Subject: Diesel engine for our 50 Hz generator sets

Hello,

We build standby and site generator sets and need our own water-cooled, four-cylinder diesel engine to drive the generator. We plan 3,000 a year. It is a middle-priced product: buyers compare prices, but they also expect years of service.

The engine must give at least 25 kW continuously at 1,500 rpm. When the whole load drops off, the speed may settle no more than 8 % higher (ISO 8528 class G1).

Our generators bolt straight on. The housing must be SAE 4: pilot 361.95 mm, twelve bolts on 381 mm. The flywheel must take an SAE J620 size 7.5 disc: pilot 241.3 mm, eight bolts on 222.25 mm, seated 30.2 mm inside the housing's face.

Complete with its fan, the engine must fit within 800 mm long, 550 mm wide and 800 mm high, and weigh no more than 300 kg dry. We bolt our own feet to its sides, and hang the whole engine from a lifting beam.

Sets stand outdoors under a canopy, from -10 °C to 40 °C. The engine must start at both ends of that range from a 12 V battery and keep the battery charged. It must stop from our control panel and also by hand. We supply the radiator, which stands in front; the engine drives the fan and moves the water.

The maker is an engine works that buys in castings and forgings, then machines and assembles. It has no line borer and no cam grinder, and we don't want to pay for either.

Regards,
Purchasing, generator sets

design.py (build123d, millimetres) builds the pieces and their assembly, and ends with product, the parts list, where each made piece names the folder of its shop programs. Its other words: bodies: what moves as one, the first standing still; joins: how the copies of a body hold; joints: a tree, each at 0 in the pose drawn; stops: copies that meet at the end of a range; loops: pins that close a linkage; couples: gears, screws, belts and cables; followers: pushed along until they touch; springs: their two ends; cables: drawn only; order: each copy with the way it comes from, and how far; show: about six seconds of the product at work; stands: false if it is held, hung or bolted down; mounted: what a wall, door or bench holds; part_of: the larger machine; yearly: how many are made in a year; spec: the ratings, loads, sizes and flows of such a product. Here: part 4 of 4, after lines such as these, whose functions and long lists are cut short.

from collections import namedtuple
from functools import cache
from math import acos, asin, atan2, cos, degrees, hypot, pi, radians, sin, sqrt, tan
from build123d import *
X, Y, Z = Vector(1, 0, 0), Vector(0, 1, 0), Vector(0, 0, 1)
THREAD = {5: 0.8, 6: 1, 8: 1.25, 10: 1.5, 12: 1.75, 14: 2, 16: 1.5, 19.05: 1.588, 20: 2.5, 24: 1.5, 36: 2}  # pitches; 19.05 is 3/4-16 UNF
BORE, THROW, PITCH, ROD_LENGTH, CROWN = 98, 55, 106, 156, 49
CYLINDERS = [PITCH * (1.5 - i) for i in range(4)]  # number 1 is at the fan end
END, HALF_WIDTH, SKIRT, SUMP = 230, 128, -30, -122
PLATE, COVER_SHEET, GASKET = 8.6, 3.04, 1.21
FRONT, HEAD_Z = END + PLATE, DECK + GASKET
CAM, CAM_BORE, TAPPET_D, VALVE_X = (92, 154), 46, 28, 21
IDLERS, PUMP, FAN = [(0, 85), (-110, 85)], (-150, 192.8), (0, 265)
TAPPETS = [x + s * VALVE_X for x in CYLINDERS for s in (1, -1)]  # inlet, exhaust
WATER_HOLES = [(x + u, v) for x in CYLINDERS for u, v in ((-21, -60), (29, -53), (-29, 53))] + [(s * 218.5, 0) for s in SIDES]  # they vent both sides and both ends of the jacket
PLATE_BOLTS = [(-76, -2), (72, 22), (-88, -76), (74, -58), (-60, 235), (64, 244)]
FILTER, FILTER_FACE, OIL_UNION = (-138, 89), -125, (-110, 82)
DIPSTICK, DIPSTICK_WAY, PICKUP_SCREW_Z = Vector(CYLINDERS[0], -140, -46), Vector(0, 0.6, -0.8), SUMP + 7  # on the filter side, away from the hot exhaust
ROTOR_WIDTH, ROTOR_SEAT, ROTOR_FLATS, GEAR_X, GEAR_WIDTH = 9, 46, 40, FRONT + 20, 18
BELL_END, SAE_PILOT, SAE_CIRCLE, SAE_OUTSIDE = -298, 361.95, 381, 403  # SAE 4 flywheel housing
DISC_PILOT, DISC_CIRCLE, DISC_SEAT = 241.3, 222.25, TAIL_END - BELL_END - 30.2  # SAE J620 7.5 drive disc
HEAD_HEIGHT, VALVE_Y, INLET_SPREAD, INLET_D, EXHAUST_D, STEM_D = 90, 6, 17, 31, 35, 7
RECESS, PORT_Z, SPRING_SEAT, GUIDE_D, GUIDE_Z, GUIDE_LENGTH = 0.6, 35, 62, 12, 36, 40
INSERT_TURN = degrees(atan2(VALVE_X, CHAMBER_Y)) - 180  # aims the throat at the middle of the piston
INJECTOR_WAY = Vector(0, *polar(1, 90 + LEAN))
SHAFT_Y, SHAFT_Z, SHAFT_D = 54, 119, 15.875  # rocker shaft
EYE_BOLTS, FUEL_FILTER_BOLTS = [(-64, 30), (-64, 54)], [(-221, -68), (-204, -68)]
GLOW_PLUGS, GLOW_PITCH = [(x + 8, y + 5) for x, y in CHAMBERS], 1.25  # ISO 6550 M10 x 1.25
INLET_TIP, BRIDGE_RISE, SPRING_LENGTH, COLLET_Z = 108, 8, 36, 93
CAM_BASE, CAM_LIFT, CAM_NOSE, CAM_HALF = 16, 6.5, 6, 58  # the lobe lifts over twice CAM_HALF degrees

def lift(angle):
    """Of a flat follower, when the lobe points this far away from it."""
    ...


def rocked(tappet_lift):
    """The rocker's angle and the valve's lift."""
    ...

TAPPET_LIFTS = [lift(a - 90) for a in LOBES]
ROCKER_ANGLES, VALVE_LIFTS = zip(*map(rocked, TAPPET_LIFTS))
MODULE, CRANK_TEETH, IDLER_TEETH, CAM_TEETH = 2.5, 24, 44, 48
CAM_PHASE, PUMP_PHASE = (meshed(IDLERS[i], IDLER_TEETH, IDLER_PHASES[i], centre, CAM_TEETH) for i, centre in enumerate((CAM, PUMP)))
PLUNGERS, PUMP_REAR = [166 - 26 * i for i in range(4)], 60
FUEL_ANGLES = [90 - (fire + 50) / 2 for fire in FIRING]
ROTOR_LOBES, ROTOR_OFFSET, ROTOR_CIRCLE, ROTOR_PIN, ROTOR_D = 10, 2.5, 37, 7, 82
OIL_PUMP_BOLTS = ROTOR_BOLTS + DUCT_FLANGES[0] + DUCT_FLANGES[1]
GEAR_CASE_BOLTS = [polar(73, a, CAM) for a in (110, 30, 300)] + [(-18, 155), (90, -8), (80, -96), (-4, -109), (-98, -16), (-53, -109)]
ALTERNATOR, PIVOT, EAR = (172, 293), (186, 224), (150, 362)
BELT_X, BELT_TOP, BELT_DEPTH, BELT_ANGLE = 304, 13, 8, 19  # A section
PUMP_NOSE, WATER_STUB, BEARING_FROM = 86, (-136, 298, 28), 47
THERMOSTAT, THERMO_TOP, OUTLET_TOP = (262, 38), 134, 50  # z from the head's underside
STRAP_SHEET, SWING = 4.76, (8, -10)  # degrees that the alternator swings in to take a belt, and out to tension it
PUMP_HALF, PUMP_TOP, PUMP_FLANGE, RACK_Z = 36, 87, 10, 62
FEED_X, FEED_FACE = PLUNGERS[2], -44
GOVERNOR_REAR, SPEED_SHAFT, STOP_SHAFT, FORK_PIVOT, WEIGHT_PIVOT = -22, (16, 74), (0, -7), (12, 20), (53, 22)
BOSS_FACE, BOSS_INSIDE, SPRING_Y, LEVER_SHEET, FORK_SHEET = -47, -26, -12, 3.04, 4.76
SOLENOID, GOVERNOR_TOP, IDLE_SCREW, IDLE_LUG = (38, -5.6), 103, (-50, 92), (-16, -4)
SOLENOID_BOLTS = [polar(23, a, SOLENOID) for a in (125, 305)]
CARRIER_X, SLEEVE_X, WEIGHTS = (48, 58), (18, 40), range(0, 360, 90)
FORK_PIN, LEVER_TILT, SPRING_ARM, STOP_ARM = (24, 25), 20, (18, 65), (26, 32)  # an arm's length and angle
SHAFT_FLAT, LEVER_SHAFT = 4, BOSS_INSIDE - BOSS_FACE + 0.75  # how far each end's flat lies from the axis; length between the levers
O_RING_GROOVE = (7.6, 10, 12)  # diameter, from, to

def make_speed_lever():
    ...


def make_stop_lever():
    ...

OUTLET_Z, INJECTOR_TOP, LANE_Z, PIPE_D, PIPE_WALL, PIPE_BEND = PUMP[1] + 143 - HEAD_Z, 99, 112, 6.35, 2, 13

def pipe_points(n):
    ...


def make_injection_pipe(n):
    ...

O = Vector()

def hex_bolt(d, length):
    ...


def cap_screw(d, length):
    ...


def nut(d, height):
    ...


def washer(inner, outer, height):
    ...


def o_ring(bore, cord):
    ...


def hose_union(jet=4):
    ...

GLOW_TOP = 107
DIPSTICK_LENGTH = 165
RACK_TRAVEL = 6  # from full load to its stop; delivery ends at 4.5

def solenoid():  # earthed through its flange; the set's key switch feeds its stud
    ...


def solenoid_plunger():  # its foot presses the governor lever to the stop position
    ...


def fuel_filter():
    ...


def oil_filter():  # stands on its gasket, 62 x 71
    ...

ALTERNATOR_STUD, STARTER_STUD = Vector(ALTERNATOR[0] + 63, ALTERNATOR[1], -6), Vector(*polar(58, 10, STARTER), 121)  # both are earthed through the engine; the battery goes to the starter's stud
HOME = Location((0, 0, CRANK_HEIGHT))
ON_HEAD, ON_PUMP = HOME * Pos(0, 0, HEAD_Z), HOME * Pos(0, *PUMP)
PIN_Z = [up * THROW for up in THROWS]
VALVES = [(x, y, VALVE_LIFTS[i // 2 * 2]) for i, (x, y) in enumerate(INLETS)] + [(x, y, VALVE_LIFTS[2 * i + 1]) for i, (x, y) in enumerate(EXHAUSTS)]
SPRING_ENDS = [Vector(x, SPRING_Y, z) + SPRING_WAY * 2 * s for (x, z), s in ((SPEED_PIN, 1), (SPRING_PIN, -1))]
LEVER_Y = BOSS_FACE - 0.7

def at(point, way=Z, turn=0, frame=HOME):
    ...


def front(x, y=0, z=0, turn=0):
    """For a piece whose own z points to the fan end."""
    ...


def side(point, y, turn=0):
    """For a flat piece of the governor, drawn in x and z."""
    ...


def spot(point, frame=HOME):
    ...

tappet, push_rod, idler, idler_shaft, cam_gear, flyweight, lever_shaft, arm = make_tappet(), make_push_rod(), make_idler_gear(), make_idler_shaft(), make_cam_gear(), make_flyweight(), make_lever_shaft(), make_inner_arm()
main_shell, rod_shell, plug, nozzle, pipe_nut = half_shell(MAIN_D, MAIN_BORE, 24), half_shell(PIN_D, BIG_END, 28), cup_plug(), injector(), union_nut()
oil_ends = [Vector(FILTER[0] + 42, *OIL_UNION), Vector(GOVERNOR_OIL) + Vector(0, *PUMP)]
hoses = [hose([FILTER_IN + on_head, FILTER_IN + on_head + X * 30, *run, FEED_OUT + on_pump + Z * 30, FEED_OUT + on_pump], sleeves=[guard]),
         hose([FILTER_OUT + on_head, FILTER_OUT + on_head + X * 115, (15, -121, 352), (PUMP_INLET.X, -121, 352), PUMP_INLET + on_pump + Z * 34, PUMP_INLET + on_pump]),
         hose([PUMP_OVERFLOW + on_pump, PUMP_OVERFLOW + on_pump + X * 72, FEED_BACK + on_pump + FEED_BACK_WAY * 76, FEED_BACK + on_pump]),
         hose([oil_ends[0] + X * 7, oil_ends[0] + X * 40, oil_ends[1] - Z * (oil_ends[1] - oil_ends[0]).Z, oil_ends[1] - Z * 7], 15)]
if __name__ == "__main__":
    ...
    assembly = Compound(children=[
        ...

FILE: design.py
        *[side(p, LEVER_Y + LEVER_SHAFT, LEVER_TILT) * lever_shaft for p in (SPEED_SHAFT, STOP_SHAFT)],  # Lever shaft
        *[side(p, LEVER_Y + LEVER_SHAFT - sum(O_RING_GROOVE[1:]) / 2) * o_ring(7.5, 1.5) for p in (SPEED_SHAFT, STOP_SHAFT)],  # Lever seal
        side(SPEED_SHAFT, LEVER_Y + LEVER_SHAFT + LEVER_SHEET, LEVER_TILT) * arm,  # Inner arm
        side(STOP_SHAFT, LEVER_Y + LEVER_SHAFT, LEVER_TILT) * Rot(0, 180, 0) * arm,  # Inner arm
        side(SPEED_SHAFT, LEVER_Y, LEVER_TILT) * make_speed_lever(),  # Speed lever-1

        side(STOP_SHAFT, LEVER_Y, LEVER_TILT) * make_stop_lever(),  # Stop lever-1
        side(SPEED_SHAFT, BOSS_FACE) * washer(10.5, 21, 0.5),  # Friction washer-1
        *[at((x, y, z), way, frame=ON_PUMP) * washer(5.3, 15, 1.2) for x, z in (SPEED_SHAFT, STOP_SHAFT) for y, way in ((LEVER_Y - LEVER_SHEET, -Y), (LEVER_Y + LEVER_SHAFT + LEVER_SHEET, Y))],  # Lever washer
        *[at((x, y, z), way, frame=ON_PUMP) * hex_bolt(5, 8) for x, z in (SPEED_SHAFT, STOP_SHAFT) for y, way in ((LEVER_Y - LEVER_SHEET - 1.2, -Y), (LEVER_Y + LEVER_SHAFT + LEVER_SHEET + 1.2, Y))],  # Lever screw
        at((-33.3, *IDLE_SCREW), -X, frame=ON_PUMP) * hex_bolt(6, 35),  # Idle screw-1
        at((IDLE_LUG[0], *IDLE_SCREW), -X, frame=ON_PUMP) * nut(6, 5.2),  # Idle nut-1
        ON_PUMP * solenoid(),  # Stop solenoid-1
        ON_PUMP * solenoid_plunger(),  # Solenoid plunger-1
        *[ON_PUMP * Pos(*p, GOVERNOR_TOP + 4) * cap_screw(5, 12) for p in SOLENOID_BOLTS],  # Solenoid screw
        ON_HEAD * make_injection_pipe(0),  # Pipe one-1
        ON_HEAD * make_injection_pipe(1),  # Pipe two-1
        ON_HEAD * make_injection_pipe(2),  # Pipe three-1
        ON_HEAD * make_injection_pipe(3),  # Pipe four-1
        *[at(pipe_points(n)[end], way, frame=ON_HEAD) * pipe_nut for n in range(4) for end, way in ((0, Z), (-1, INJECTOR_WAY))],  # Union nut
        ON_HEAD * fuel_filter(),  # Fuel filter-1
        *[ON_HEAD * Pos(*p, HEAD_HEIGHT + 7) * cap_screw(8, 20) for p in FUEL_FILTER_BOLTS],  # Filter screw
        at((FILTER[0], FILTER_FACE + 12, FILTER[1]), -Y) * washer(12, 19.05, 28),  # Filter union-1
        at((FILTER[0], FILTER_FACE, FILTER[1]), -Y) * oil_filter(),  # Oil filter-1
        at(oil_ends[0], X) * hose_union(jet=1),  # Jet union-1
        at(oil_ends[1], -Z) * hose_union(),  # Hose union-1
        HOME * hoses[0],  # Feed hose-1
        HOME * hoses[1],  # Supply hose-1
        HOME * hoses[2],  # Overflow hose-1
        HOME * hoses[3],  # Oil hose-1
    ])

# ---------------------------------------------------------------- Product
def n(name, *numbers):
    """Copies by number."""
    return [f"{name}-{i}" for i in numbers or [1]]


def every(name, count):
    return n(name, *range(1, count + 1))


def put(copies, way, travel, **more):
    return {"put": copies, "from": way, "travel": travel, **more}


def thread(male, d, start, end, pitch=None):
    return {"male": male, "d": d, "pitch": pitch or THREAD[d], "from": Vector(start), "to": Vector(end)}


def hinge(name, point, axis=X, on="frame", frame=HOME, **more):
    return {"name": name, "type": "hinge", "on": on, "moves": name, "at": spot(point, frame), "axis": axis, **more}


def slide(name, point, axis, on="frame", frame=HOME, **more):
    return {**hinge(name, point, axis, on, frame, **more), "type": "slide"}


PAINT, BRIGHT, CAST = "light grey paint", "steel", "aluminium"
MADE = {
    ("cast iron", PAINT): ["Block", "Lower crankcase", "Cylinder head", "Flywheel housing", "Flywheel", "Crank pulley", "Fan pulley", "Exhaust manifold"],
    ("cast iron", "cast iron"): ["Main cap", "Valve guide"],
    ("aluminium A356", PAINT): ["Gear case", "Pump housing", "Governor housing", "Water pump", "Thermostat housing", "Inlet manifold"],
    ("aluminium A356", CAST): ["Piston"],
    ("aluminium A380", PAINT): ["Pump gear cover", "PTO cover", "Side cover", "Head cover", "Breather lid", "Water outlet"],
    ("aluminium A380", CAST): ["Oil pump body", "Impeller"],
    ("alloy steel 42CrMo4", BRIGHT): ["Crankshaft", "Rod", "Rod cap", "Camshaft", "Fuel camshaft", "Rocker", "Crank gear", "Idler gear", "Cam gear"],
    ("steel C45", BRIGHT): ["Ring gear", "Idler shaft"],
    ("hardened shaft steel", BRIGHT): ["Rocker shaft"],
    ("case-hardening steel 16MnCr5", BRIGHT): ["Gudgeon pin", "Tappet", "Push rod"],
    ("stainless steel 420", BRIGHT): ["Inlet valve"],
    ("stainless steel 316", BRIGHT): ["Exhaust valve", "Chamber insert"],
    ("cold-heading steel C10C", BRIGHT): ["Retainer"],
    ("sintered steel", BRIGHT): ["Valve bridge", "Rocker bracket", "Inner rotor", "Outer rotor", "Weight carrier", "Flyweight"],
    ("free-cutting steel 11SMnPb30", BRIGHT): ["Governor sleeve", "Lever shaft", "Gear spacer"],
    ("spring steel", BRIGHT): ["Valve spring", "Open valve spring", "Rocker spring", "Governor spring"],
    ("steel DC01", PAINT): ["Oil pan", "Blanking cover"],
    ("steel DC01", BRIGHT): ["Head gasket"],
    ("steel DC01", "zinc steel"): ["Heat shield"],
    ("mild steel S235", PAINT): ["Front plate", "Alternator strap", "Drain boss"],
    ("structural steel S355", PAINT): ["Lifting eye", "Front eye"],
    ("mild steel S235", "zinc steel"): ["Speed lever", "Stop lever", "Pipe one", "Pipe two", "Pipe three", "Pipe four"],
    ("mild steel S235", BRIGHT): ["Governor lever", "Inner arm", "Suction pipe"],
    ("PP", "white plastic"): ["Fan"],
}
# Head, main, rod, flywheel and pulley bolts are grade 10.9; screws in turning parts and into oil get locking compound, and joint faces liquid gasket
STANDARD = {
    "ISO4017 M5x8": ["Breather screw", "Lever screw"], "ISO4017 M6x10": ["Shield screw"], "ISO4017 M6x16": ["Cover bolt"], "ISO4017 M6x35": ["Idle screw"], "ISO4017 M8x16": ["Pan bolt", "Water pump bolt", "Fan bolt", "Strap screw"],
    "ISO4017 M8x20": ["Eye bolt", "Plate bolt", "Side bolt", "Strap bolt", "Outlet bolt", "Pump bolt", "Feed bolt"], "ISO4017 M8x25": ["Exhaust bolt"], "ISO4017 M8x35": ["Inlet bolt"],
    "ISO4017 M8x55": ["Bracket bolt", "Case bolt"], "ISO4017 M8x65": ["Long bolt"], "ISO4017 M10x16": ["Blanking bolt"], "ISO4017 M10x20": ["Gear bolt"], "ISO4017 M10x25": ["Housing bolt"],
    "ISO4017 M10x30": ["Pivot bolt"], "ISO4017 M12x30": ["Flywheel bolt"], "ISO4017 M12x65": ["Main bolt"], "ISO4017 M12x110": ["Head bolt"], "ISO4017 M14x16": ["Drain plug"], "ISO4017 M20x30": ["Pulley bolt"],
    "ISO4762 M5x12": ["Solenoid screw"], "ISO4762 M6x12": ["Oil pump screw"], "ISO4762 M6x16": ["Governor screw"], "ISO4762 M6x25": ["Ring screw"], "ISO4762 M8x20": ["Thermostat screw", "Filter screw"], "ISO4762 M8x25": ["Unit screw"],
    "ISO4762 M10x25": ["Starter bolt"], "ISO4762 M10x55": ["Idler screw"], "ISO4762 M10x100": ["Crankcase bolt"], "ISO4035 M8": ["Adjuster nut"], "ISO4032 M6": ["Idle nut"],
    "ISO2338 3x6": ["Insert pin"], "ISO2338 6x12": ["Oil pump dowel"], "ISO2338 8x16": ["Dowel"], "ISO2338 8x28": ["Long dowel"], "ORING 9x1.5": ["Feed ring"],
    "ISO2338 4x20": ["Spring pin"], "ISO2338 4x28": ["Stop pin"], "ISO2338 5x24": ["Weight pin"], "ISO2338 6x50": ["Pivot pin"], "DIN137 M10": ["Friction washer"], "DIN6799 12": ["Shaft clip"],
    "ISO4026 M6x10": ["Suction screw"], "ISO4026 M8x8": ["Shaft screw"], "ISO7089 M8": ["Fan washer"], "ORING 7.5x1.5": ["Lever seal", "Dipstick seal", "Water ring"],
    "BEARING 6204": ["Rear inner ring", "Rear outer ring"], "BEARING 6205": ["Front inner ring", "Front outer ring"],
}
STEEL, RUBBER = {"material": "steel", "finish": BRIGHT}, {"material": "rubber NBR", "finish": "black rubber"}
LINED, SPRINGY = {"material": "phosphor bronze", "finish": "bronze"}, {"material": "spring steel", "finish": "blackened steel", "flexible": True}
PUMP_UNIT, FEED_UNIT = {"bought": "flange-mounted four-plunger injection pump with rack spring and full-load stop", **STEEL}, {"bought": "plunger fuel feed pump", **STEEL}
ALTERNATOR_UNIT, SPINDLE_UNIT = {"bought": "alternator 12 V 45 A", "material": "aluminium", "finish": CAST}, {"bought": "water pump bearing with spindle, 16 x 30 x 39", **STEEL}
SOLENOID_UNIT, FACE_SEAL = {"bought": "stop solenoid 12 V", **STEEL}, {"bought": "carbon and ceramic face seal for a water pump, 16 x 30", **STEEL}
UNITS = {
    "Core plug": {"bought": "cup plug DIN 443 30", **STEEL}, "Main shell": {"bought": "grooved main bearing half shell 75 x 80 x 24", **LINED}, "Thrust shell": {"bought": "grooved flanged half shell 75 x 80 x 29.8", **LINED},
    "Rod shell": {"bought": "big-end half shell 55 x 58 x 28", **LINED}, **{name: {"bought": "wrapped bush 30 x 33 x 30", **LINED} for name in ("Rod bush", "Idler bush")}, "Circlip": {"bought": "circlip DIN 472 30", **SPRINGY},
    "Compression ring": {"bought": "piston ring 98 x 2.5", **SPRINGY}, "Oil ring": {"bought": "oil control ring 98 x 4", **SPRINGY}, "Collet": {"bought": "valve collet for 7 mm stem", **STEEL},
    "Adjuster": {"bought": "ball-ended tappet screw M8", **STEEL, "threads": [thread(True, 8, (0, 0, 20), (0, 0, 3))]}, "Strainer": {"bought": "suction strainer for 5/8 in tube", **STEEL},
    "Crank key": {"bought": "parallel key DIN 6885 10 x 8 x 40", **STEEL}, "Cam key": {"bought": "parallel key DIN 6885 8 x 7 x 20", **STEEL},
    "Gear washer": {"bought": "washer DIN 440 M10", **STEEL}, "Pulley washer": {"bought": "heavy washer 21 x 44 x 4", **STEEL}, "Lever washer": {"bought": "washer DIN 9021 M5", **STEEL},
    "Rear seal": {"bought": "shaft seal 80 x 100 x 10", **RUBBER}, "Front seal": {"bought": "shaft seal 50 x 68 x 8", **RUBBER}, "Water seal": FACE_SEAL, "Seal seat": FACE_SEAL,
    "Fire ring": {"bought": "annealed sealing ring 99 x 103 x 1.3", "material": "copper", "finish": "copper"}, "Valve cap": {"bought": "hardened cap for a 7 mm valve stem", **STEEL},
    "Rod bolt": {"bought": "fitted bolt DIN 609 M10 x 45", **STEEL, "threads": [thread(True, 10, (0, 0, -27.5), (0, 0, -45))]}, "Fan sleeve": {"bought": "spacer sleeve 8.4 x 12 x 3", **STEEL},
    "Sender plug": {"bought": "screw plug DIN 910 M10", **STEEL, "threads": [thread(True, 10, O, (0, 0, -8))]},
    "Water tail": {"bought": "hose tail M16 x 1.5 for 13 mm hose", **STEEL, "threads": [thread(True, 16, O, (0, 0, -9))]},
    "Bypass hose": {"bought": "coolant hose, 13 mm bore, with crimped ear clips", **RUBBER, "material": "rubber EPDM"},
    "Stem seal": {"bought": "FKM valve stem seal 7 x 12", **RUBBER, "material": "rubber FKM"}, "Drain washer": {"bought": "sealing ring DIN 7603 14 x 20 x 1.5", "material": "copper", "finish": "copper"},
    "Dipstick": {"bought": "oil dipstick for a 10 mm hole, grooved for an O-ring", **STEEL}, "Glow plug": {"bought": "glow plug M10 x 1.25, 12 V 60 W", **STEEL, "threads": [thread(True, 10, (0, 0, 91), (0, 0, 78), GLOW_PITCH)]},
    "Belt": {"bought": "V-belt, A section", **RUBBER}, "Pump bearing": SPINDLE_UNIT, "Pump spindle": SPINDLE_UNIT, "Thermostat": {"bought": "wax thermostat 44 mm, 76 C, with bleed hole", "material": "brass", "finish": "brass"},
    "Filler cap": {"bought": "oil filler cap M36 x 2", "material": "PA6", "finish": "dark grey plastic", "threads": [thread(True, 36, O, (0, 0, -10))]},
    "Relief valve": {"bought": "oil relief valve 4 bar, M10", **STEEL, "threads": [thread(True, 10, O, (0, 0, -12))]},
    "Injector": {"bought": "pintle injector M24 x 1.5, 14 MPa, without leak-off", **STEEL, "threads": [thread(True, 24, (0, 0, 68), (0, 0, 52)), thread(True, 12, (0, 0, INJECTOR_TOP), (0, 0, 89), 1.5)]},
    "Union nut": {"bought": "union nut M12 x 1.5 with cutting ring", **STEEL, "threads": [thread(False, 12, O, (0, 0, -8), 1.5)]},
    "Injection pump": {**PUMP_UNIT, "grams": 2400, "threads": [thread(True, 12, (x, 0, 143), (x, 0, 132), 1.5) for x in PLUNGERS]}, "Plunger": PUMP_UNIT, "Rack": PUMP_UNIT,
    "Feed pump": {**FEED_UNIT, "grams": 450}, "Feed plunger": FEED_UNIT, "Stop solenoid": SOLENOID_UNIT, "Solenoid plunger": SOLENOID_UNIT,
    "Alternator": {**ALTERNATOR_UNIT, "threads": [thread(False, 10, (*PIVOT, 0), (*PIVOT, 30)), thread(False, 8, (*EAR, STRAP_SHEET - PLATE), (*EAR, 12))]}, "Alternator rotor": ALTERNATOR_UNIT,
    "Starter": {"bought": "starter motor 12 V 2.5 kW", "material": "steel", "finish": "dark grey paint", "grams": 5500},
    "Fuel filter": {"bought": "spin-on fuel filter with head", "material": "steel", "finish": "white paint", "grams": 800},
    "Oil filter": {"bought": "spin-on oil filter 3/4-16 UNF", "material": "steel", "finish": "white paint", "grams": 500, "threads": [thread(False, 19.05, O, (0, 0, 20))]},
    "Filter union": {"bought": "filter nipple 3/4-16 UNF", **STEEL, "threads": [thread(True, 19.05, O, (0, 0, 28))]},
    **{name: {"bought": size, **STEEL, "threads": [thread(True, 10, O, (0, 0, -8))]} for name, size in (("Hose union", "hose tail M10"), ("Jet union", "hose tail M10 with 1 mm jet"))},
    **{name: {"bought": "oil and fuel hose, 7 mm bore, with crimped ear clips", **RUBBER} for name in ("Feed hose", "Supply hose", "Overflow hose", "Oil hose")},
}

FOUR, EIGHT, PIPES = range(1, 5), range(1, 9), ["Pipe one-1", "Pipe two-1", "Pipe three-1", "Pipe four-1"]
STEMS = every("Inlet valve", 8) + every("Exhaust valve", 4)
VALVE_SPRINGS = [f"{'Open valve' if down > 1 else 'Valve'} spring-{sum((v[2] > 1) == (down > 1) for v in VALVES[:i + 1])}" for i, (_, _, down) in enumerate(VALVES)]
OPENS = [numbers for c in FOUR for numbers in ([2 * c - 1, 2 * c], [8 + c])]  # the valves that each rocker opens
PRESSED = [f"Valve bridge-{(k + 1) // 2}" if k % 2 else f"Valve cap-{k // 2}" for k in EIGHT]
LOWER_SHELLS = n("Main shell", 6, 7) + n("Thrust shell") + n("Main shell", 8, 9)
PLUNGER_LIFTS = [lift(a - 90) for a in FUEL_ANGLES]
WEIGHT_FRAMES = [ON_PUMP * Rot(PUMP_PHASE - 90 + a, 0, 0) for a in WEIGHTS]
VALVE_LIFT = rocked(CAM_LIFT)
GLOW_LEAD = [(0, -2, -Y), (-8, -9, -X), (8 - PITCH, -9, -X), (-PITCH, -2, Y)]  # from one terminal to the next

bodies = {
    "frame": n("Block"),
    "crank": ["Crankshaft-1", "Crank key-1", "Crank gear-1", "Inner rotor-1", "Crank pulley-1", "Pulley washer-1", "Pulley bolt-1", "Flywheel-1", "Ring gear-1", "Dowel-9", *every("Flywheel bolt", 6), *every("Ring screw", 3)],
    **{f"rod {c}": n("Rod", c) + n("Rod cap", c) + n("Rod bush", c) + n("Rod shell", 2 * c - 1, 2 * c) + n("Rod bolt", 2 * c - 1, 2 * c) for c in FOUR},
    **{f"piston {c}": n("Piston", c) + n("Gudgeon pin", c) + n("Oil ring", c) + n("Circlip", 2 * c - 1, 2 * c) + n("Compression ring", 2 * c - 1, 2 * c) for c in FOUR},
    **{f"idler {i}": n("Idler gear", i) + n("Idler bush", i) for i in (1, 2)}, "oil rotor": n("Outer rotor"), "alternator": n("Alternator rotor"), "dipstick": ["Dipstick-1", "Dipstick seal-1"],
    "camshaft": ["Camshaft-1", "Gear spacer-1", "Cam key-1", "Cam gear-1", "Gear washer-1", "Gear bolt-1"],
    "fuel camshaft": ["Fuel camshaft-1", "Gear spacer-2", "Cam key-2", "Cam gear-2", "Gear washer-2", "Gear bolt-2", "Rear inner ring-1", "Front inner ring-1", "Weight carrier-1", *every("Weight pin", 4)],
    "fan": ["Pump spindle-1", "Seal seat-1", "Impeller-1", "Fan pulley-1", "Fan-1", *every("Fan sleeve", 4), *every("Fan washer", 4), *every("Fan bolt", 4)],
    **{f"tappet {k}": n("Tappet", k) + n("Push rod", k) for k in EIGHT},  # the push rod only stands in its tappet, and may lean
    **{f"rocker {k}": n("Rocker", k) + n("Adjuster", k) + n("Adjuster nut", k) for k in EIGHT},
    **{f"valve {k}": [c for v in OPENS[k - 1] for c in (STEMS[v - 1], *n("Retainer", v), *n("Collet", v, v + 12))] + [PRESSED[k - 1]] for k in EIGHT},
    **{f"plunger {c}": n("Plunger", c) for c in FOUR}, "feed": n("Feed plunger"), "rack": n("Rack"), "solenoid": n("Solenoid plunger"),
    **{f"weight {i}": n("Flyweight", i) for i in FOUR}, "sleeve": n("Governor sleeve"), "governor": ["Governor lever-1", "Spring pin-1"],
    "speed": ["Speed lever-1", "Lever shaft-1", "Lever seal-1", "Inner arm-1", "Spring pin-2", *n("Lever washer", 1, 2), *n("Lever screw", 1, 2)],
    "stop": ["Stop lever-1", "Lever shaft-2", "Lever seal-2", "Inner arm-2", "Stop pin-1", *n("Lever washer", 3, 4), *n("Lever screw", 3, 4)],
}

joints = [
    hinge("crank", O, -X),  # clockwise, seen from the fan
    *[hinge(f"rod {c}", (x, 0, z), on="crank") for c, x, z in zip(FOUR, CYLINDERS, PIN_Z)],
    *[slide(f"piston {c}", (x, 0, z + ROD_LENGTH), Z, range=[-THROW - z, THROW - z]) for c, x, z in zip(FOUR, CYLINDERS, PIN_Z)],
    *[hinge(name, (GEAR_X + 9, *p), -X) for name, p in (("idler 1", IDLERS[0]), ("idler 2", IDLERS[1]), ("camshaft", CAM), ("fuel camshaft", PUMP))],
    hinge("oil rotor", (FRONT + 4, -ROTOR_OFFSET, 0), -X), hinge("fan", (BELT_X, *FAN), -X), hinge("alternator", (BELT_X, *ALTERNATOR), -X),
    *[slide(f"tappet {k}", (x, CAM[0], 200), Z, range=[-up, CAM_LIFT - up]) for k, x, up in zip(EIGHT, TAPPETS, TAPPET_LIFTS)],
    *[hinge(f"rocker {k}", (x, SHAFT_Y, SHAFT_Z), frame=ON_HEAD, range=[-a, VALVE_LIFT[0] - a]) for k, x, a in zip(EIGHT, TAPPETS, ROCKER_ANGLES)],
    *[slide(f"valve {k}", (*VALVES[v[0] - 1][:2], SPRING_SEAT), -Z, frame=ON_HEAD, range=[-down, VALVE_LIFT[1] - down]) for k, v, down in zip(EIGHT, OPENS, VALVE_LIFTS)],
    *[slide(f"plunger {c}", (x, 0, 45), Z, frame=ON_PUMP, range=[-up, CAM_LIFT - up]) for c, x, up in zip(FOUR, PLUNGERS, PLUNGER_LIFTS)],
    slide("feed", (FEED_X, -40, 0), -Y, frame=ON_PUMP, range=[0, CAM_LIFT]),
    *[hinge(f"weight {i}", (WEIGHT_PIVOT[0], 0, WEIGHT_PIVOT[1]), Y.rotate(Axis.X, PUMP_PHASE - 90 + a), "fuel camshaft", place, range=[0, 14], holds_by="load") for i, a, place in zip(FOUR, WEIGHTS, WEIGHT_FRAMES)],
    slide("sleeve", (30, 0, 0), -X, "fuel camshaft", ON_PUMP, range=[0, 2.9]),
    hinge("governor", (FORK_PIVOT[0], 0, FORK_PIVOT[1]), Y, frame=ON_PUMP, range=[0, 8.2]),
    slide("rack", (80, 0, RACK_Z), X, frame=ON_PUMP, range=[0, RACK_TRAVEL]),
    slide("solenoid", (*SOLENOID, GOVERNOR_TOP), -Z, frame=ON_PUMP, range=[0, 4.5], holds_by=["Solenoid plunger-1", "Stop solenoid-1"]),
    # In service the spring holds the speed lever against the idle screw, which is set to the generator's speed and locked by its nut
    hinge("speed", (SPEED_SHAFT[0], BOSS_FACE, SPEED_SHAFT[1]), Y, frame=ON_PUMP, range=[0, 25], holds_by=["Friction washer-1", "Speed lever-1"]),
    hinge("stop", (STOP_SHAFT[0], BOSS_FACE, STOP_SHAFT[1]), Y, frame=ON_PUMP, range=[0, 32], holds_by="hand"),
    slide("dipstick", DIPSTICK, -DIPSTICK_WAY, range=[0, DIPSTICK_LENGTH + 5], comes_out=True, holds_by=["Dipstick seal-1", "Lower crankcase-1"]),
]

joins = [
    *[[plug, "Block-1", "press"] for plug in every("Core plug", 3)], ["Core plug-4", "Cylinder head-1", "press"],
    *[[f"Rod bush-{c}", f"Rod-{c}", "press"] for c in FOUR], *[[f"Idler bush-{i}", f"Idler gear-{i}", "press"] for i in (1, 2)],
    *[[f"Stem seal-{v}", f"Valve guide-{v}", "press"] for v in range(1, 13)],
    *[[p, "Block-1", "press"] for p in every("Dowel", 6) + every("Long dowel", 2)], *[[p, "Pump housing-1", "press"] for p in n("Dowel", 7, 8)], ["Dowel-9", "Crankshaft-1", "press"],
    *[[p, "Front plate-1", "press"] for p in every("Oil pump dowel", 2)], *[[f"Insert pin-{c}", f"Chamber insert-{c}", "press"] for c in FOUR], *[[f"Valve cap-{c}", f"Exhaust valve-{c}", "rests"] for c in FOUR],
    *[[hoop, f"Piston-{c}", "snap"] for c in FOUR for hoop in n("Oil ring", c) + n("Compression ring", 2 * c - 1, 2 * c)],
    *[[part, "Cylinder head-1", "press"] for part in every("Chamber insert", 4) + every("Valve guide", 12)],
    *[[f"Push rod-{k}", f"Tappet-{k}", "rests"] for k in EIGHT], *[[f"Valve bridge-{(v + 1) // 2}", f"Inlet valve-{v}", "rests"] for v in EIGHT],
    *[[clip, "Rocker shaft-1", "snap"] for clip in every("Shaft clip", 2)],
    ["Suction pipe-1", "Lower crankcase-1", "press"], ["Strainer-1", "Suction pipe-1", "crimp"], ["Drain boss-1", "Oil pan-1", "weld"], ["Ring gear-1", "Flywheel-1", "press"],
    ["Rear seal-1", "Flywheel housing-1", "press"], ["Front seal-1", "Gear case-1", "press"], ["Water seal-1", "Water pump-1", "press"], ["Pump bearing-1", "Water pump-1", "press"],
    ["Seal seat-1", "Pump spindle-1", "press"], ["Impeller-1", "Pump spindle-1", "press"], ["Fan pulley-1", "Pump spindle-1", "press"],
    *[[f"{end} inner ring-1", "Fuel camshaft-1", "press"] for end in ("Rear", "Front")], *[[f"{end} outer ring-1", "Pump housing-1", "press"] for end in ("Rear", "Front")],
    ["Weight carrier-1", "Fuel camshaft-1", "press"], *[[p, "Weight carrier-1", "press"] for p in every("Weight pin", 4)], ["Pivot pin-1", "Governor housing-1", "press"],
    ["Spring pin-1", "Governor lever-1", "press"], ["Spring pin-2", "Inner arm-1", "press"], ["Stop pin-1", "Inner arm-2", "press"],
    *[[f"Union nut-{k}", PIPES[(k - 1) // 2], "crimp"] for k in EIGHT],
    *[[f"{name} hose-1", end, "crimp"] for name, ends in (("Feed", ("Feed pump-1", "Fuel filter-1")), ("Supply", ("Fuel filter-1", "Injection pump-1")),
                                                          ("Overflow", ("Injection pump-1", "Feed pump-1")), ("Oil", ("Jet union-1", "Hose union-1")), ("Bypass", every("Water tail", 2))) for end in ends],
]


def piston_group(c):
    return {"group": f"piston {c}", "steps": [
        {"put": n("Rod", c)}, put(n("Rod bush", c), X, 35), put(n("Rod shell", 2 * c - 1), -Z, 35), put(n("Piston", c), Z, 60), put(n("Gudgeon pin", c), X, 95),
        put(n("Circlip", 2 * c - 1), -X, 12), put(n("Circlip", 2 * c), X, 12), put(n("Oil ring", c) + n("Compression ring", 2 * c - 1, 2 * c), Z, 32)]}


def rocker_steps(way, first, second):
    """The shaft is strung from its middle outward."""
    string = lambda c: [*n("Rocker", 2 * c - (way.X < 0)), *n("Rocker bracket", c), *n("Rocker", 2 * c - (way.X > 0))]
    return [put([copy], way, 200) for copy in (*string(first), *n("Rocker spring", min(first, second)), *string(second))]


order = [
    {"put": n("Block")}, put(every("Core plug", 3), -Y, 20), put(n("Dowel", 1, 2), -Z, 10), put(n("Dowel", 3, 4), -X, 10), put(n("Dowel", 5, 6), Z, 10), put(every("Long dowel", 2), X, 12),
    put(n("Camshaft"), X, 470), put(every("Tappet", 8), Z, 100),
    put(every("Main shell", 5), -Z, 80), put(n("Crankshaft"), -Z, 130), put(LOWER_SHELLS, -Z, 80), put(every("Main cap", 5), -Z, 80), put(every("Main bolt", 10), -Z, 70),
    *[step for c in FOUR for step in (piston_group(c), put([f"@piston {c}"], Z, 330))],
    put(n("Rod shell", 2, 4, 6, 8), -Z, 160), put(every("Rod cap", 4), -Z, 160), put(every("Rod bolt", 8), -Z, 160),
    put(n("Lower crankcase"), -Z, 100), put(every("Crankcase bolt", 16), -Z, 110), put(n("Suction pipe"), -Z, 20), put(n("Suction screw"), X, 35), put(n("Strainer"), -X, 15),
    {"group": "pan", "steps": [{"put": n("Oil pan")}, put(n("Drain boss"), -Y, 10), put(n("Drain washer"), -Y, 5), put(n("Drain plug"), -Y, 20)]}, put(["@pan"], -Z, 100), put(every("Pan bolt", 14), -Z, 20),
    put(n("Flywheel housing"), -X, 30), put(every("Housing bolt", 8), -X, 90), put(n("Rear seal"), -X, 70), put(n("Dowel", 9), -X, 70),
    {"group": "flywheel", "steps": [{"put": n("Flywheel")}, put(n("Ring gear"), X, 20), put(every("Ring screw", 3), X, 28)]}, put(["@flywheel"], -X, 60), put(every("Flywheel bolt", 6), -X, 70),
    put(n("Blanking cover"), -Y, 80), put(every("Blanking bolt", 2), X, 18), put(n("Starter"), X, 25), put(every("Starter bolt", 2), X, 27),
    {"group": "dipstick", "steps": [{"put": n("Dipstick")}, put(n("Dipstick seal"), DIPSTICK_WAY, DIPSTICK_LENGTH)]}, put(["@dipstick"], -DIPSTICK_WAY, DIPSTICK_LENGTH + 5),
    {"group": "head", "steps": [
        {"put": n("Cylinder head")}, put(n("Core plug", 4), -X, 10), put(n("Sender plug"), -Y, 12), put(every("Valve guide", 12), Z, 60),
        *[step for c in FOUR for step in ({"group": f"insert {c}", "steps": [{"put": n("Chamber insert", c)}, put(n("Insert pin", c), X.rotate(Axis.Z, INSERT_TURN), 6)]}, put([f"@insert {c}"], -Z, 12))],
        put(STEMS, -Z, 120), put(every("Stem seal", 12), Z, 55), put(VALVE_SPRINGS, Z, 60), put(every("Retainer", 12), Z, 30),
        *[{"put": n("Collet", *range(first, first + 12)), "path": [way * 4, Z * 30], "aside": {r: -Z * 9 for r in every("Retainer", 12)}} for first, way in ((1, X), (13, -X))]]},
    put(n("Head gasket"), Z, 10), put(every("Fire ring", 4) + every("Water ring", len(WATER_HOLES)) + n("Feed ring"), Z, 10), put(["@head"], Z, 20), put(every("Head bolt", 10), Z, 115),
    put(every("Glow plug", 4), Z, 75), put(every("Push rod", 8), Z, 200), put(every("Valve bridge", 4) + every("Valve cap", 4), Z, 10),
    {"group": "rockers", "steps": [{"put": n("Rocker shaft")}, put(n("Shaft screw", 1), X, 10), put(n("Shaft screw", 2), -X, 10), put(n("Rocker spring", 2), X, 230), *rocker_steps(X, 2, 1), *rocker_steps(-X, 3, 4), put(every("Shaft clip", 2), Z, 25),
                                   *[put(n(name, k), Z.rotate(Axis.X, a), 25) for k, a in zip(EIGHT, ROCKER_ANGLES) for name in ("Adjuster", "Adjuster nut")]]},
    put(["@rockers"], Z, 40), put(every("Bracket bolt", 4), Z, 60), put(n("Head cover"), Z, 55), put(every("Cover bolt", 8), Z, 65),
    put(n("Breather lid"), Z, 10), put(every("Breather screw", 6), Z, 12), put(n("Filler cap"), Z, 15), put(every("Injector", 4), INJECTOR_WAY, 80),
    put(n("Inlet manifold"), -Y, 20), put(every("Inlet bolt", 8), -Y, 45), put(n("Exhaust manifold"), Y, 20), put(every("Exhaust bolt", 7), Y, 30), put(n("Heat shield"), X, 10), put(every("Shield screw", 2), X, 12),
    put(n("Lifting eye"), -X, 10), put(every("Eye bolt", 2), -X, 25), put(n("Front eye"), Y, 10), put(n("Eye bolt", 3, 4), Y, 25),
    put(n("Front plate"), X, 110), put(every("Plate bolt", len(PLATE_BOLTS)), X, 25), put(every("Oil pump dowel", 2), X, 10),
    {"group": "governor", "steps": [
        {"put": n("Governor housing")},
        *[step for i in (1, 2) for step in ({"group": f"shaft {i}", "steps": [{"put": n("Lever shaft", i)}, put(n("Lever seal", i), -Y, 16)]}, put([f"@shaft {i}"], -Y, 30))],
        {"group": "arm 1", "steps": [{"put": n("Inner arm", 1)}, put(n("Spring pin", 2), Y, 5)]}, {"put": ["@arm 1"], "path": [Y * 4, X * 70]},
        {"group": "arm 2", "steps": [{"put": n("Inner arm", 2)}, put(n("Stop pin"), Y, 5)]}, {"put": ["@arm 2"], "path": [Y * 4, X * 80]},
        {"put": n("Lever washer", 2, 4), "path": [Y * 2, X * 80]}, {"put": n("Lever screw", 2, 4), "path": [Y * 9, X * 80]},
        put(n("Friction washer"), -Y, 10), put(["Speed lever-1", "Stop lever-1"], -Y, 10), put(n("Lever washer", 1, 3), -Y, 5), put(n("Lever screw", 1, 3), -Y, 10),
        {"group": "fork", "steps": [{"put": n("Governor lever")}, put(n("Spring pin", 1), -Y, 6)]}, {"put": ["@fork"], "path": [Z * 12, X * 70]}, put(n("Pivot pin"), Y, 50),
        {"put": n("Governor spring"), "path": [Z * 10, X * 70]}, {"put": n("Idle nut"), "from": -X, "travel": 5}, put(n("Idle screw"), -X, 37), put(n("Hose union"), -Z, 10),
        put(["Stop solenoid-1", "Solenoid plunger-1"], Z, 60), put(every("Solenoid screw", 2), Z, 15)]},
    {"group": "pump", "steps": [
        {"put": n("Pump housing")}, put(n("Dowel", 7, 8), X, 10), put(["Rear inner ring-1", "Rear outer ring-1"], -X, 20), put(n("Fuel camshaft"), X, 220), put(["Front inner ring-1", "Front outer ring-1"], X, 55),
        {"group": "weights", "steps": [{"put": n("Weight carrier")}, *[step for i, a in zip(FOUR, WEIGHTS) for step in (put(n("Flyweight", i), -X, 20), put(n("Weight pin", i), Y.rotate(Axis.X, PUMP_PHASE - 90 + a), 28))]]},
        put(["@weights"], -X, 40),
        put(n("Governor sleeve"), -X, 20), put(["Injection pump-1", "Rack-1", *every("Plunger", 4)], Z, 80), put(every("Unit screw", 4), Z, 30), put(["Feed pump-1", "Feed plunger-1"], -Y, 35), put(every("Feed bolt", 2), -Y, 22),
        put(["@governor"], -X, 50), *[{"put": n("Governor screw", *k), "path": [-X * 16.5, way * 40]} for k, way in (([1], -Y), ([2], Y), ([3, 4], -Z))]]},
    {"put": ["@pump"], "path": [-X * 38, -Y * 120]}, put(every("Pump bolt", 3), X, 25),
    put(n("Inner rotor"), X, 105), put(n("Outer rotor"), X, 105), put(n("Oil pump body"), X, 105), put(every("Oil pump screw", len(OIL_PUMP_BOLTS)), X, 30), put(n("Relief valve"), X, 15), put(every("Gear spacer", 2), X, 45),
    put(n("Crank key"), Z, 10), *[put(n("Cam key", i), Z.rotate(Axis.X, a - 90), 8) for i, a in ((1, CAM_PHASE), (2, PUMP_PHASE))], put(n("Crank gear"), X, 85), put(every("Cam gear", 2), X, 40), put(every("Gear washer", 2), X, 15), put(every("Gear bolt", 2), X, 35),
    *[step for i in (1, 2) for step in ({"group": f"idler {i}", "steps": [{"put": n("Idler gear", i)}, put(n("Idler bush", i), X, 35)]}, put([f"@idler {i}"], X, 45))],
    put(every("Idler shaft", 2), X, 45), put(every("Idler screw", 2), X, 70),
    put(n("Gear case"), X, 105), put(every("Case bolt", len(GEAR_CASE_BOLTS)), X, 60), put(n("Front seal"), X, 60), put(["Pump gear cover-1", "PTO cover-1"], X, 10), put(every("Long bolt", 8), X, 70),
    put(n("Side cover"), -Y, 10), put(every("Side bolt", 4), -Y, 22), put(n("Crank pulley"), X, 65), put(n("Pulley washer"), X, 5), put(n("Pulley bolt"), X, 35),
    put(n("Thermostat housing"), X, 10), put(every("Thermostat screw", 2), X, 22), put(n("Thermostat"), Z, 25), put(n("Water outlet"), Z, 15), put(every("Outlet bolt", 2), Z, 22), put(n("Water tail", 1), -Y, 12),
    {"group": "water pump", "steps": [{"put": n("Water pump")}, put(["Pump bearing-1", "Pump spindle-1"], X, 90), put(["Water seal-1", "Seal seat-1"], -X, 45), put(n("Impeller"), -X, 25), put(n("Water tail", 2), Z, 12)]},
    put(["@water pump"], X, 10), put(every("Water pump bolt", 4), X, 18), put(n("Fan pulley"), X, 65),
    put(n("Alternator strap"), Z, 40), put(n("Strap screw"), X, 18), put(["Alternator-1", "Alternator rotor-1"], Y, 120), put(n("Pivot bolt"), -X, 32), put(n("Strap bolt"), -X, 22),
    {"put": n("Belt"), "in_place": "wound"}, put(n("Fan"), X, 40), put(every("Fan sleeve", 4), X, 35), put(every("Fan washer", 4), X, 35), put(every("Fan bolt", 4), X, 45),
    *[step for c, pipe in zip(FOUR, PIPES) for step in (put([pipe], Z, 40), {"put": n("Union nut", 2 * c - 1, 2 * c), "along": pipe})],
    put(n("Fuel filter"), -Y, 60), put(every("Filter screw", 2), Z, 22), {"put": n("Jet union"), "path": [X * 10, -Y * 40]}, put(n("Filter union"), -Y, 15), put(n("Oil filter"), -Y, 20),
    {"put": ["Feed hose-1", "Supply hose-1", "Overflow hose-1", "Oil hose-1", "Bypass hose-1"], "in_place": "threaded"},
]

product = {
    "name": "Four-cylinder diesel engine for a generator set",
    "yearly": 3000,
    "pieces": {**{name: {"folder": name.lower().replace(" ", "_"), "material": material, "finish": finish} for (material, finish), names in MADE.items() for name in names},
               **{name: {"bought": size} for size, names in STANDARD.items() for name in names}, **UNITS},
    "bodies": bodies,
    "joins": joins,
    "joints": joints,
    "loops": [{"between": [f"rod {c}", f"piston {c}"], "at": spot((x, 0, z + ROD_LENGTH)), "axis": X} for c, x, z in zip(FOUR, CYLINDERS, PIN_Z)],
    "couples": [
        {"follows": "idler 1", "drive": "crank", "ratio": -CRANK_TEETH / IDLER_TEETH, "between": ["Idler gear-1", "Crank gear-1"]},
        {"follows": "idler 2", "drive": "idler 1", "ratio": -1, "between": ["Idler gear-2", "Idler gear-1"]},
        {"follows": "camshaft", "drive": "idler 1", "ratio": -IDLER_TEETH / CAM_TEETH, "between": ["Cam gear-1", "Idler gear-1"]},
        {"follows": "fuel camshaft", "drive": "idler 2", "ratio": -IDLER_TEETH / CAM_TEETH, "between": ["Cam gear-2", "Idler gear-2"]},
        {"follows": "oil rotor", "drive": "crank", "ratio": ROTOR_LOBES / (ROTOR_LOBES + 1), "between": ["Outer rotor-1", "Inner rotor-1"]},
        {"follows": "fan", "drive": "crank", "between": ["Fan pulley-1", "Crank pulley-1"], "belt": "Belt-1"},
        {"follows": "alternator", "drive": "crank", "between": ["Alternator rotor-1", "Crank pulley-1"], "belt": "Belt-1"}],
    "followers": [
        *[{"joint": f"tappet {k}", "between": [f"Tappet-{k}", "Camshaft-1"], "toward": -1} for k in EIGHT],
        *[{"joint": f"rocker {k}", "between": [f"Adjuster-{k}", f"Push rod-{k}"], "toward": -1} for k in EIGHT],
        *[{"joint": f"valve {k}", "between": [PRESSED[k - 1], f"Rocker-{k}"], "toward": -1} for k in EIGHT],
        *[{"joint": f"plunger {c}", "between": [f"Plunger-{c}", "Fuel camshaft-1"], "toward": -1} for c in FOUR],
        {"joint": "feed", "between": ["Feed plunger-1", "Fuel camshaft-1"], "toward": -1},
        {"joint": "sleeve", "between": ["Governor sleeve-1", *every("Flyweight", 4)], "toward": -1},
        {"joint": "governor", "between": ["Governor lever-1", "Governor sleeve-1", "Stop pin-1", "Solenoid plunger-1"], "toward": -1},
        {"joint": "rack", "between": ["Rack-1", "Governor lever-1"], "toward": -1}],
    "springs": [
        *[{"copy": VALVE_SPRINGS[v - 1], "from": ["frame", spot((*VALVES[v - 1][:2], SPRING_SEAT), ON_HEAD)], "to": [f"valve {k}", spot((*VALVES[v - 1][:2], SPRING_SEAT + SPRING_LENGTH - VALVES[v - 1][2]), ON_HEAD)]}
          for k in EIGHT for v in OPENS[k - 1]],
        {"copy": "Governor spring-1", "from": ["speed", spot(SPRING_ENDS[0], ON_PUMP)], "to": ["governor", spot(SPRING_ENDS[1], ON_PUMP)]}],
    "stops": [{"joint": "speed", "at": 0, "between": ["Speed lever-1", "Idle screw-1"]}, {"joint": "speed", "at": 25, "between": ["Speed lever-1", "Governor housing-1"]},
              *[{"joint": "stop", "at": a, "between": ["Stop lever-1", "Governor housing-1"]} for a in (0, 32)]],
    # The charging lead and the glow plugs' lead; the battery, fuses and key switch come with the set's harness
    "cables": [{"d": 6, "finish": "black rubber", "through": [["frame", spot(STARTER_STUD, front(-END)), X], ["frame", spot((40, 270, 150)), (X + Z).normalized()], ["frame", spot(ALTERNATOR_STUD, front(FRONT)), -Y]]},
               *[{"d": 3, "finish": "black rubber", "through": [["frame", spot((x + dx, y + dy, GLOW_TOP - 2), ON_HEAD), way] for dx, dy, way in GLOW_LEAD]} for x, y in GLOW_PLUGS[:3]]],
    "order": order,
    "show": [{"move": {"speed": 18}, "seconds": 0.8}, {"move": {"crank": 1440, **{f"weight {i}": 12 for i in FOUR}}, "seconds": 4.4, "steady": True}, {"move": {"stop": 32, "solenoid": 4.5}, "seconds": 0.8}],
    "spec": {"grams": 256000, "mates": [["Flywheel housing-1", f"PCD {SAE_CIRCLE}"], ["Flywheel-1", f"PCD {DISC_CIRCLE}"]], "loads": [{"joint": "crank", "newton_metres": 200}], "volts": 12,
             "flows": [{"of": "water", "bar": 1, "in": spot(Vector(WATER_STUB) + X * 5, front(FRONT)), "out": spot((*THERMOSTAT, THERMO_TOP + OUTLET_TOP - 5), ON_HEAD)}]},
    "stands": False,
    "mounted": ["Flywheel housing-1"],  # the set also carries it on feet that are bolted to the lower crankcase
    "part_of": "generator set",
}
for seal_ring in ("Water ring", "Feed ring"):  # these lie in the hot head joint
    product["pieces"][seal_ring]["material"] = "rubber FKM"
product["pieces"]["Block"]["threads"] = [thread(False, 19.05, (FILTER[0], FILTER_FACE, FILTER[1]), (FILTER[0], FILTER_FACE + 14, FILTER[1]))]
product["pieces"]["Governor housing"]["threads"] = [thread(False, 6, (IDLE_LUG[0], *IDLE_SCREW), (IDLE_LUG[1], *IDLE_SCREW))]
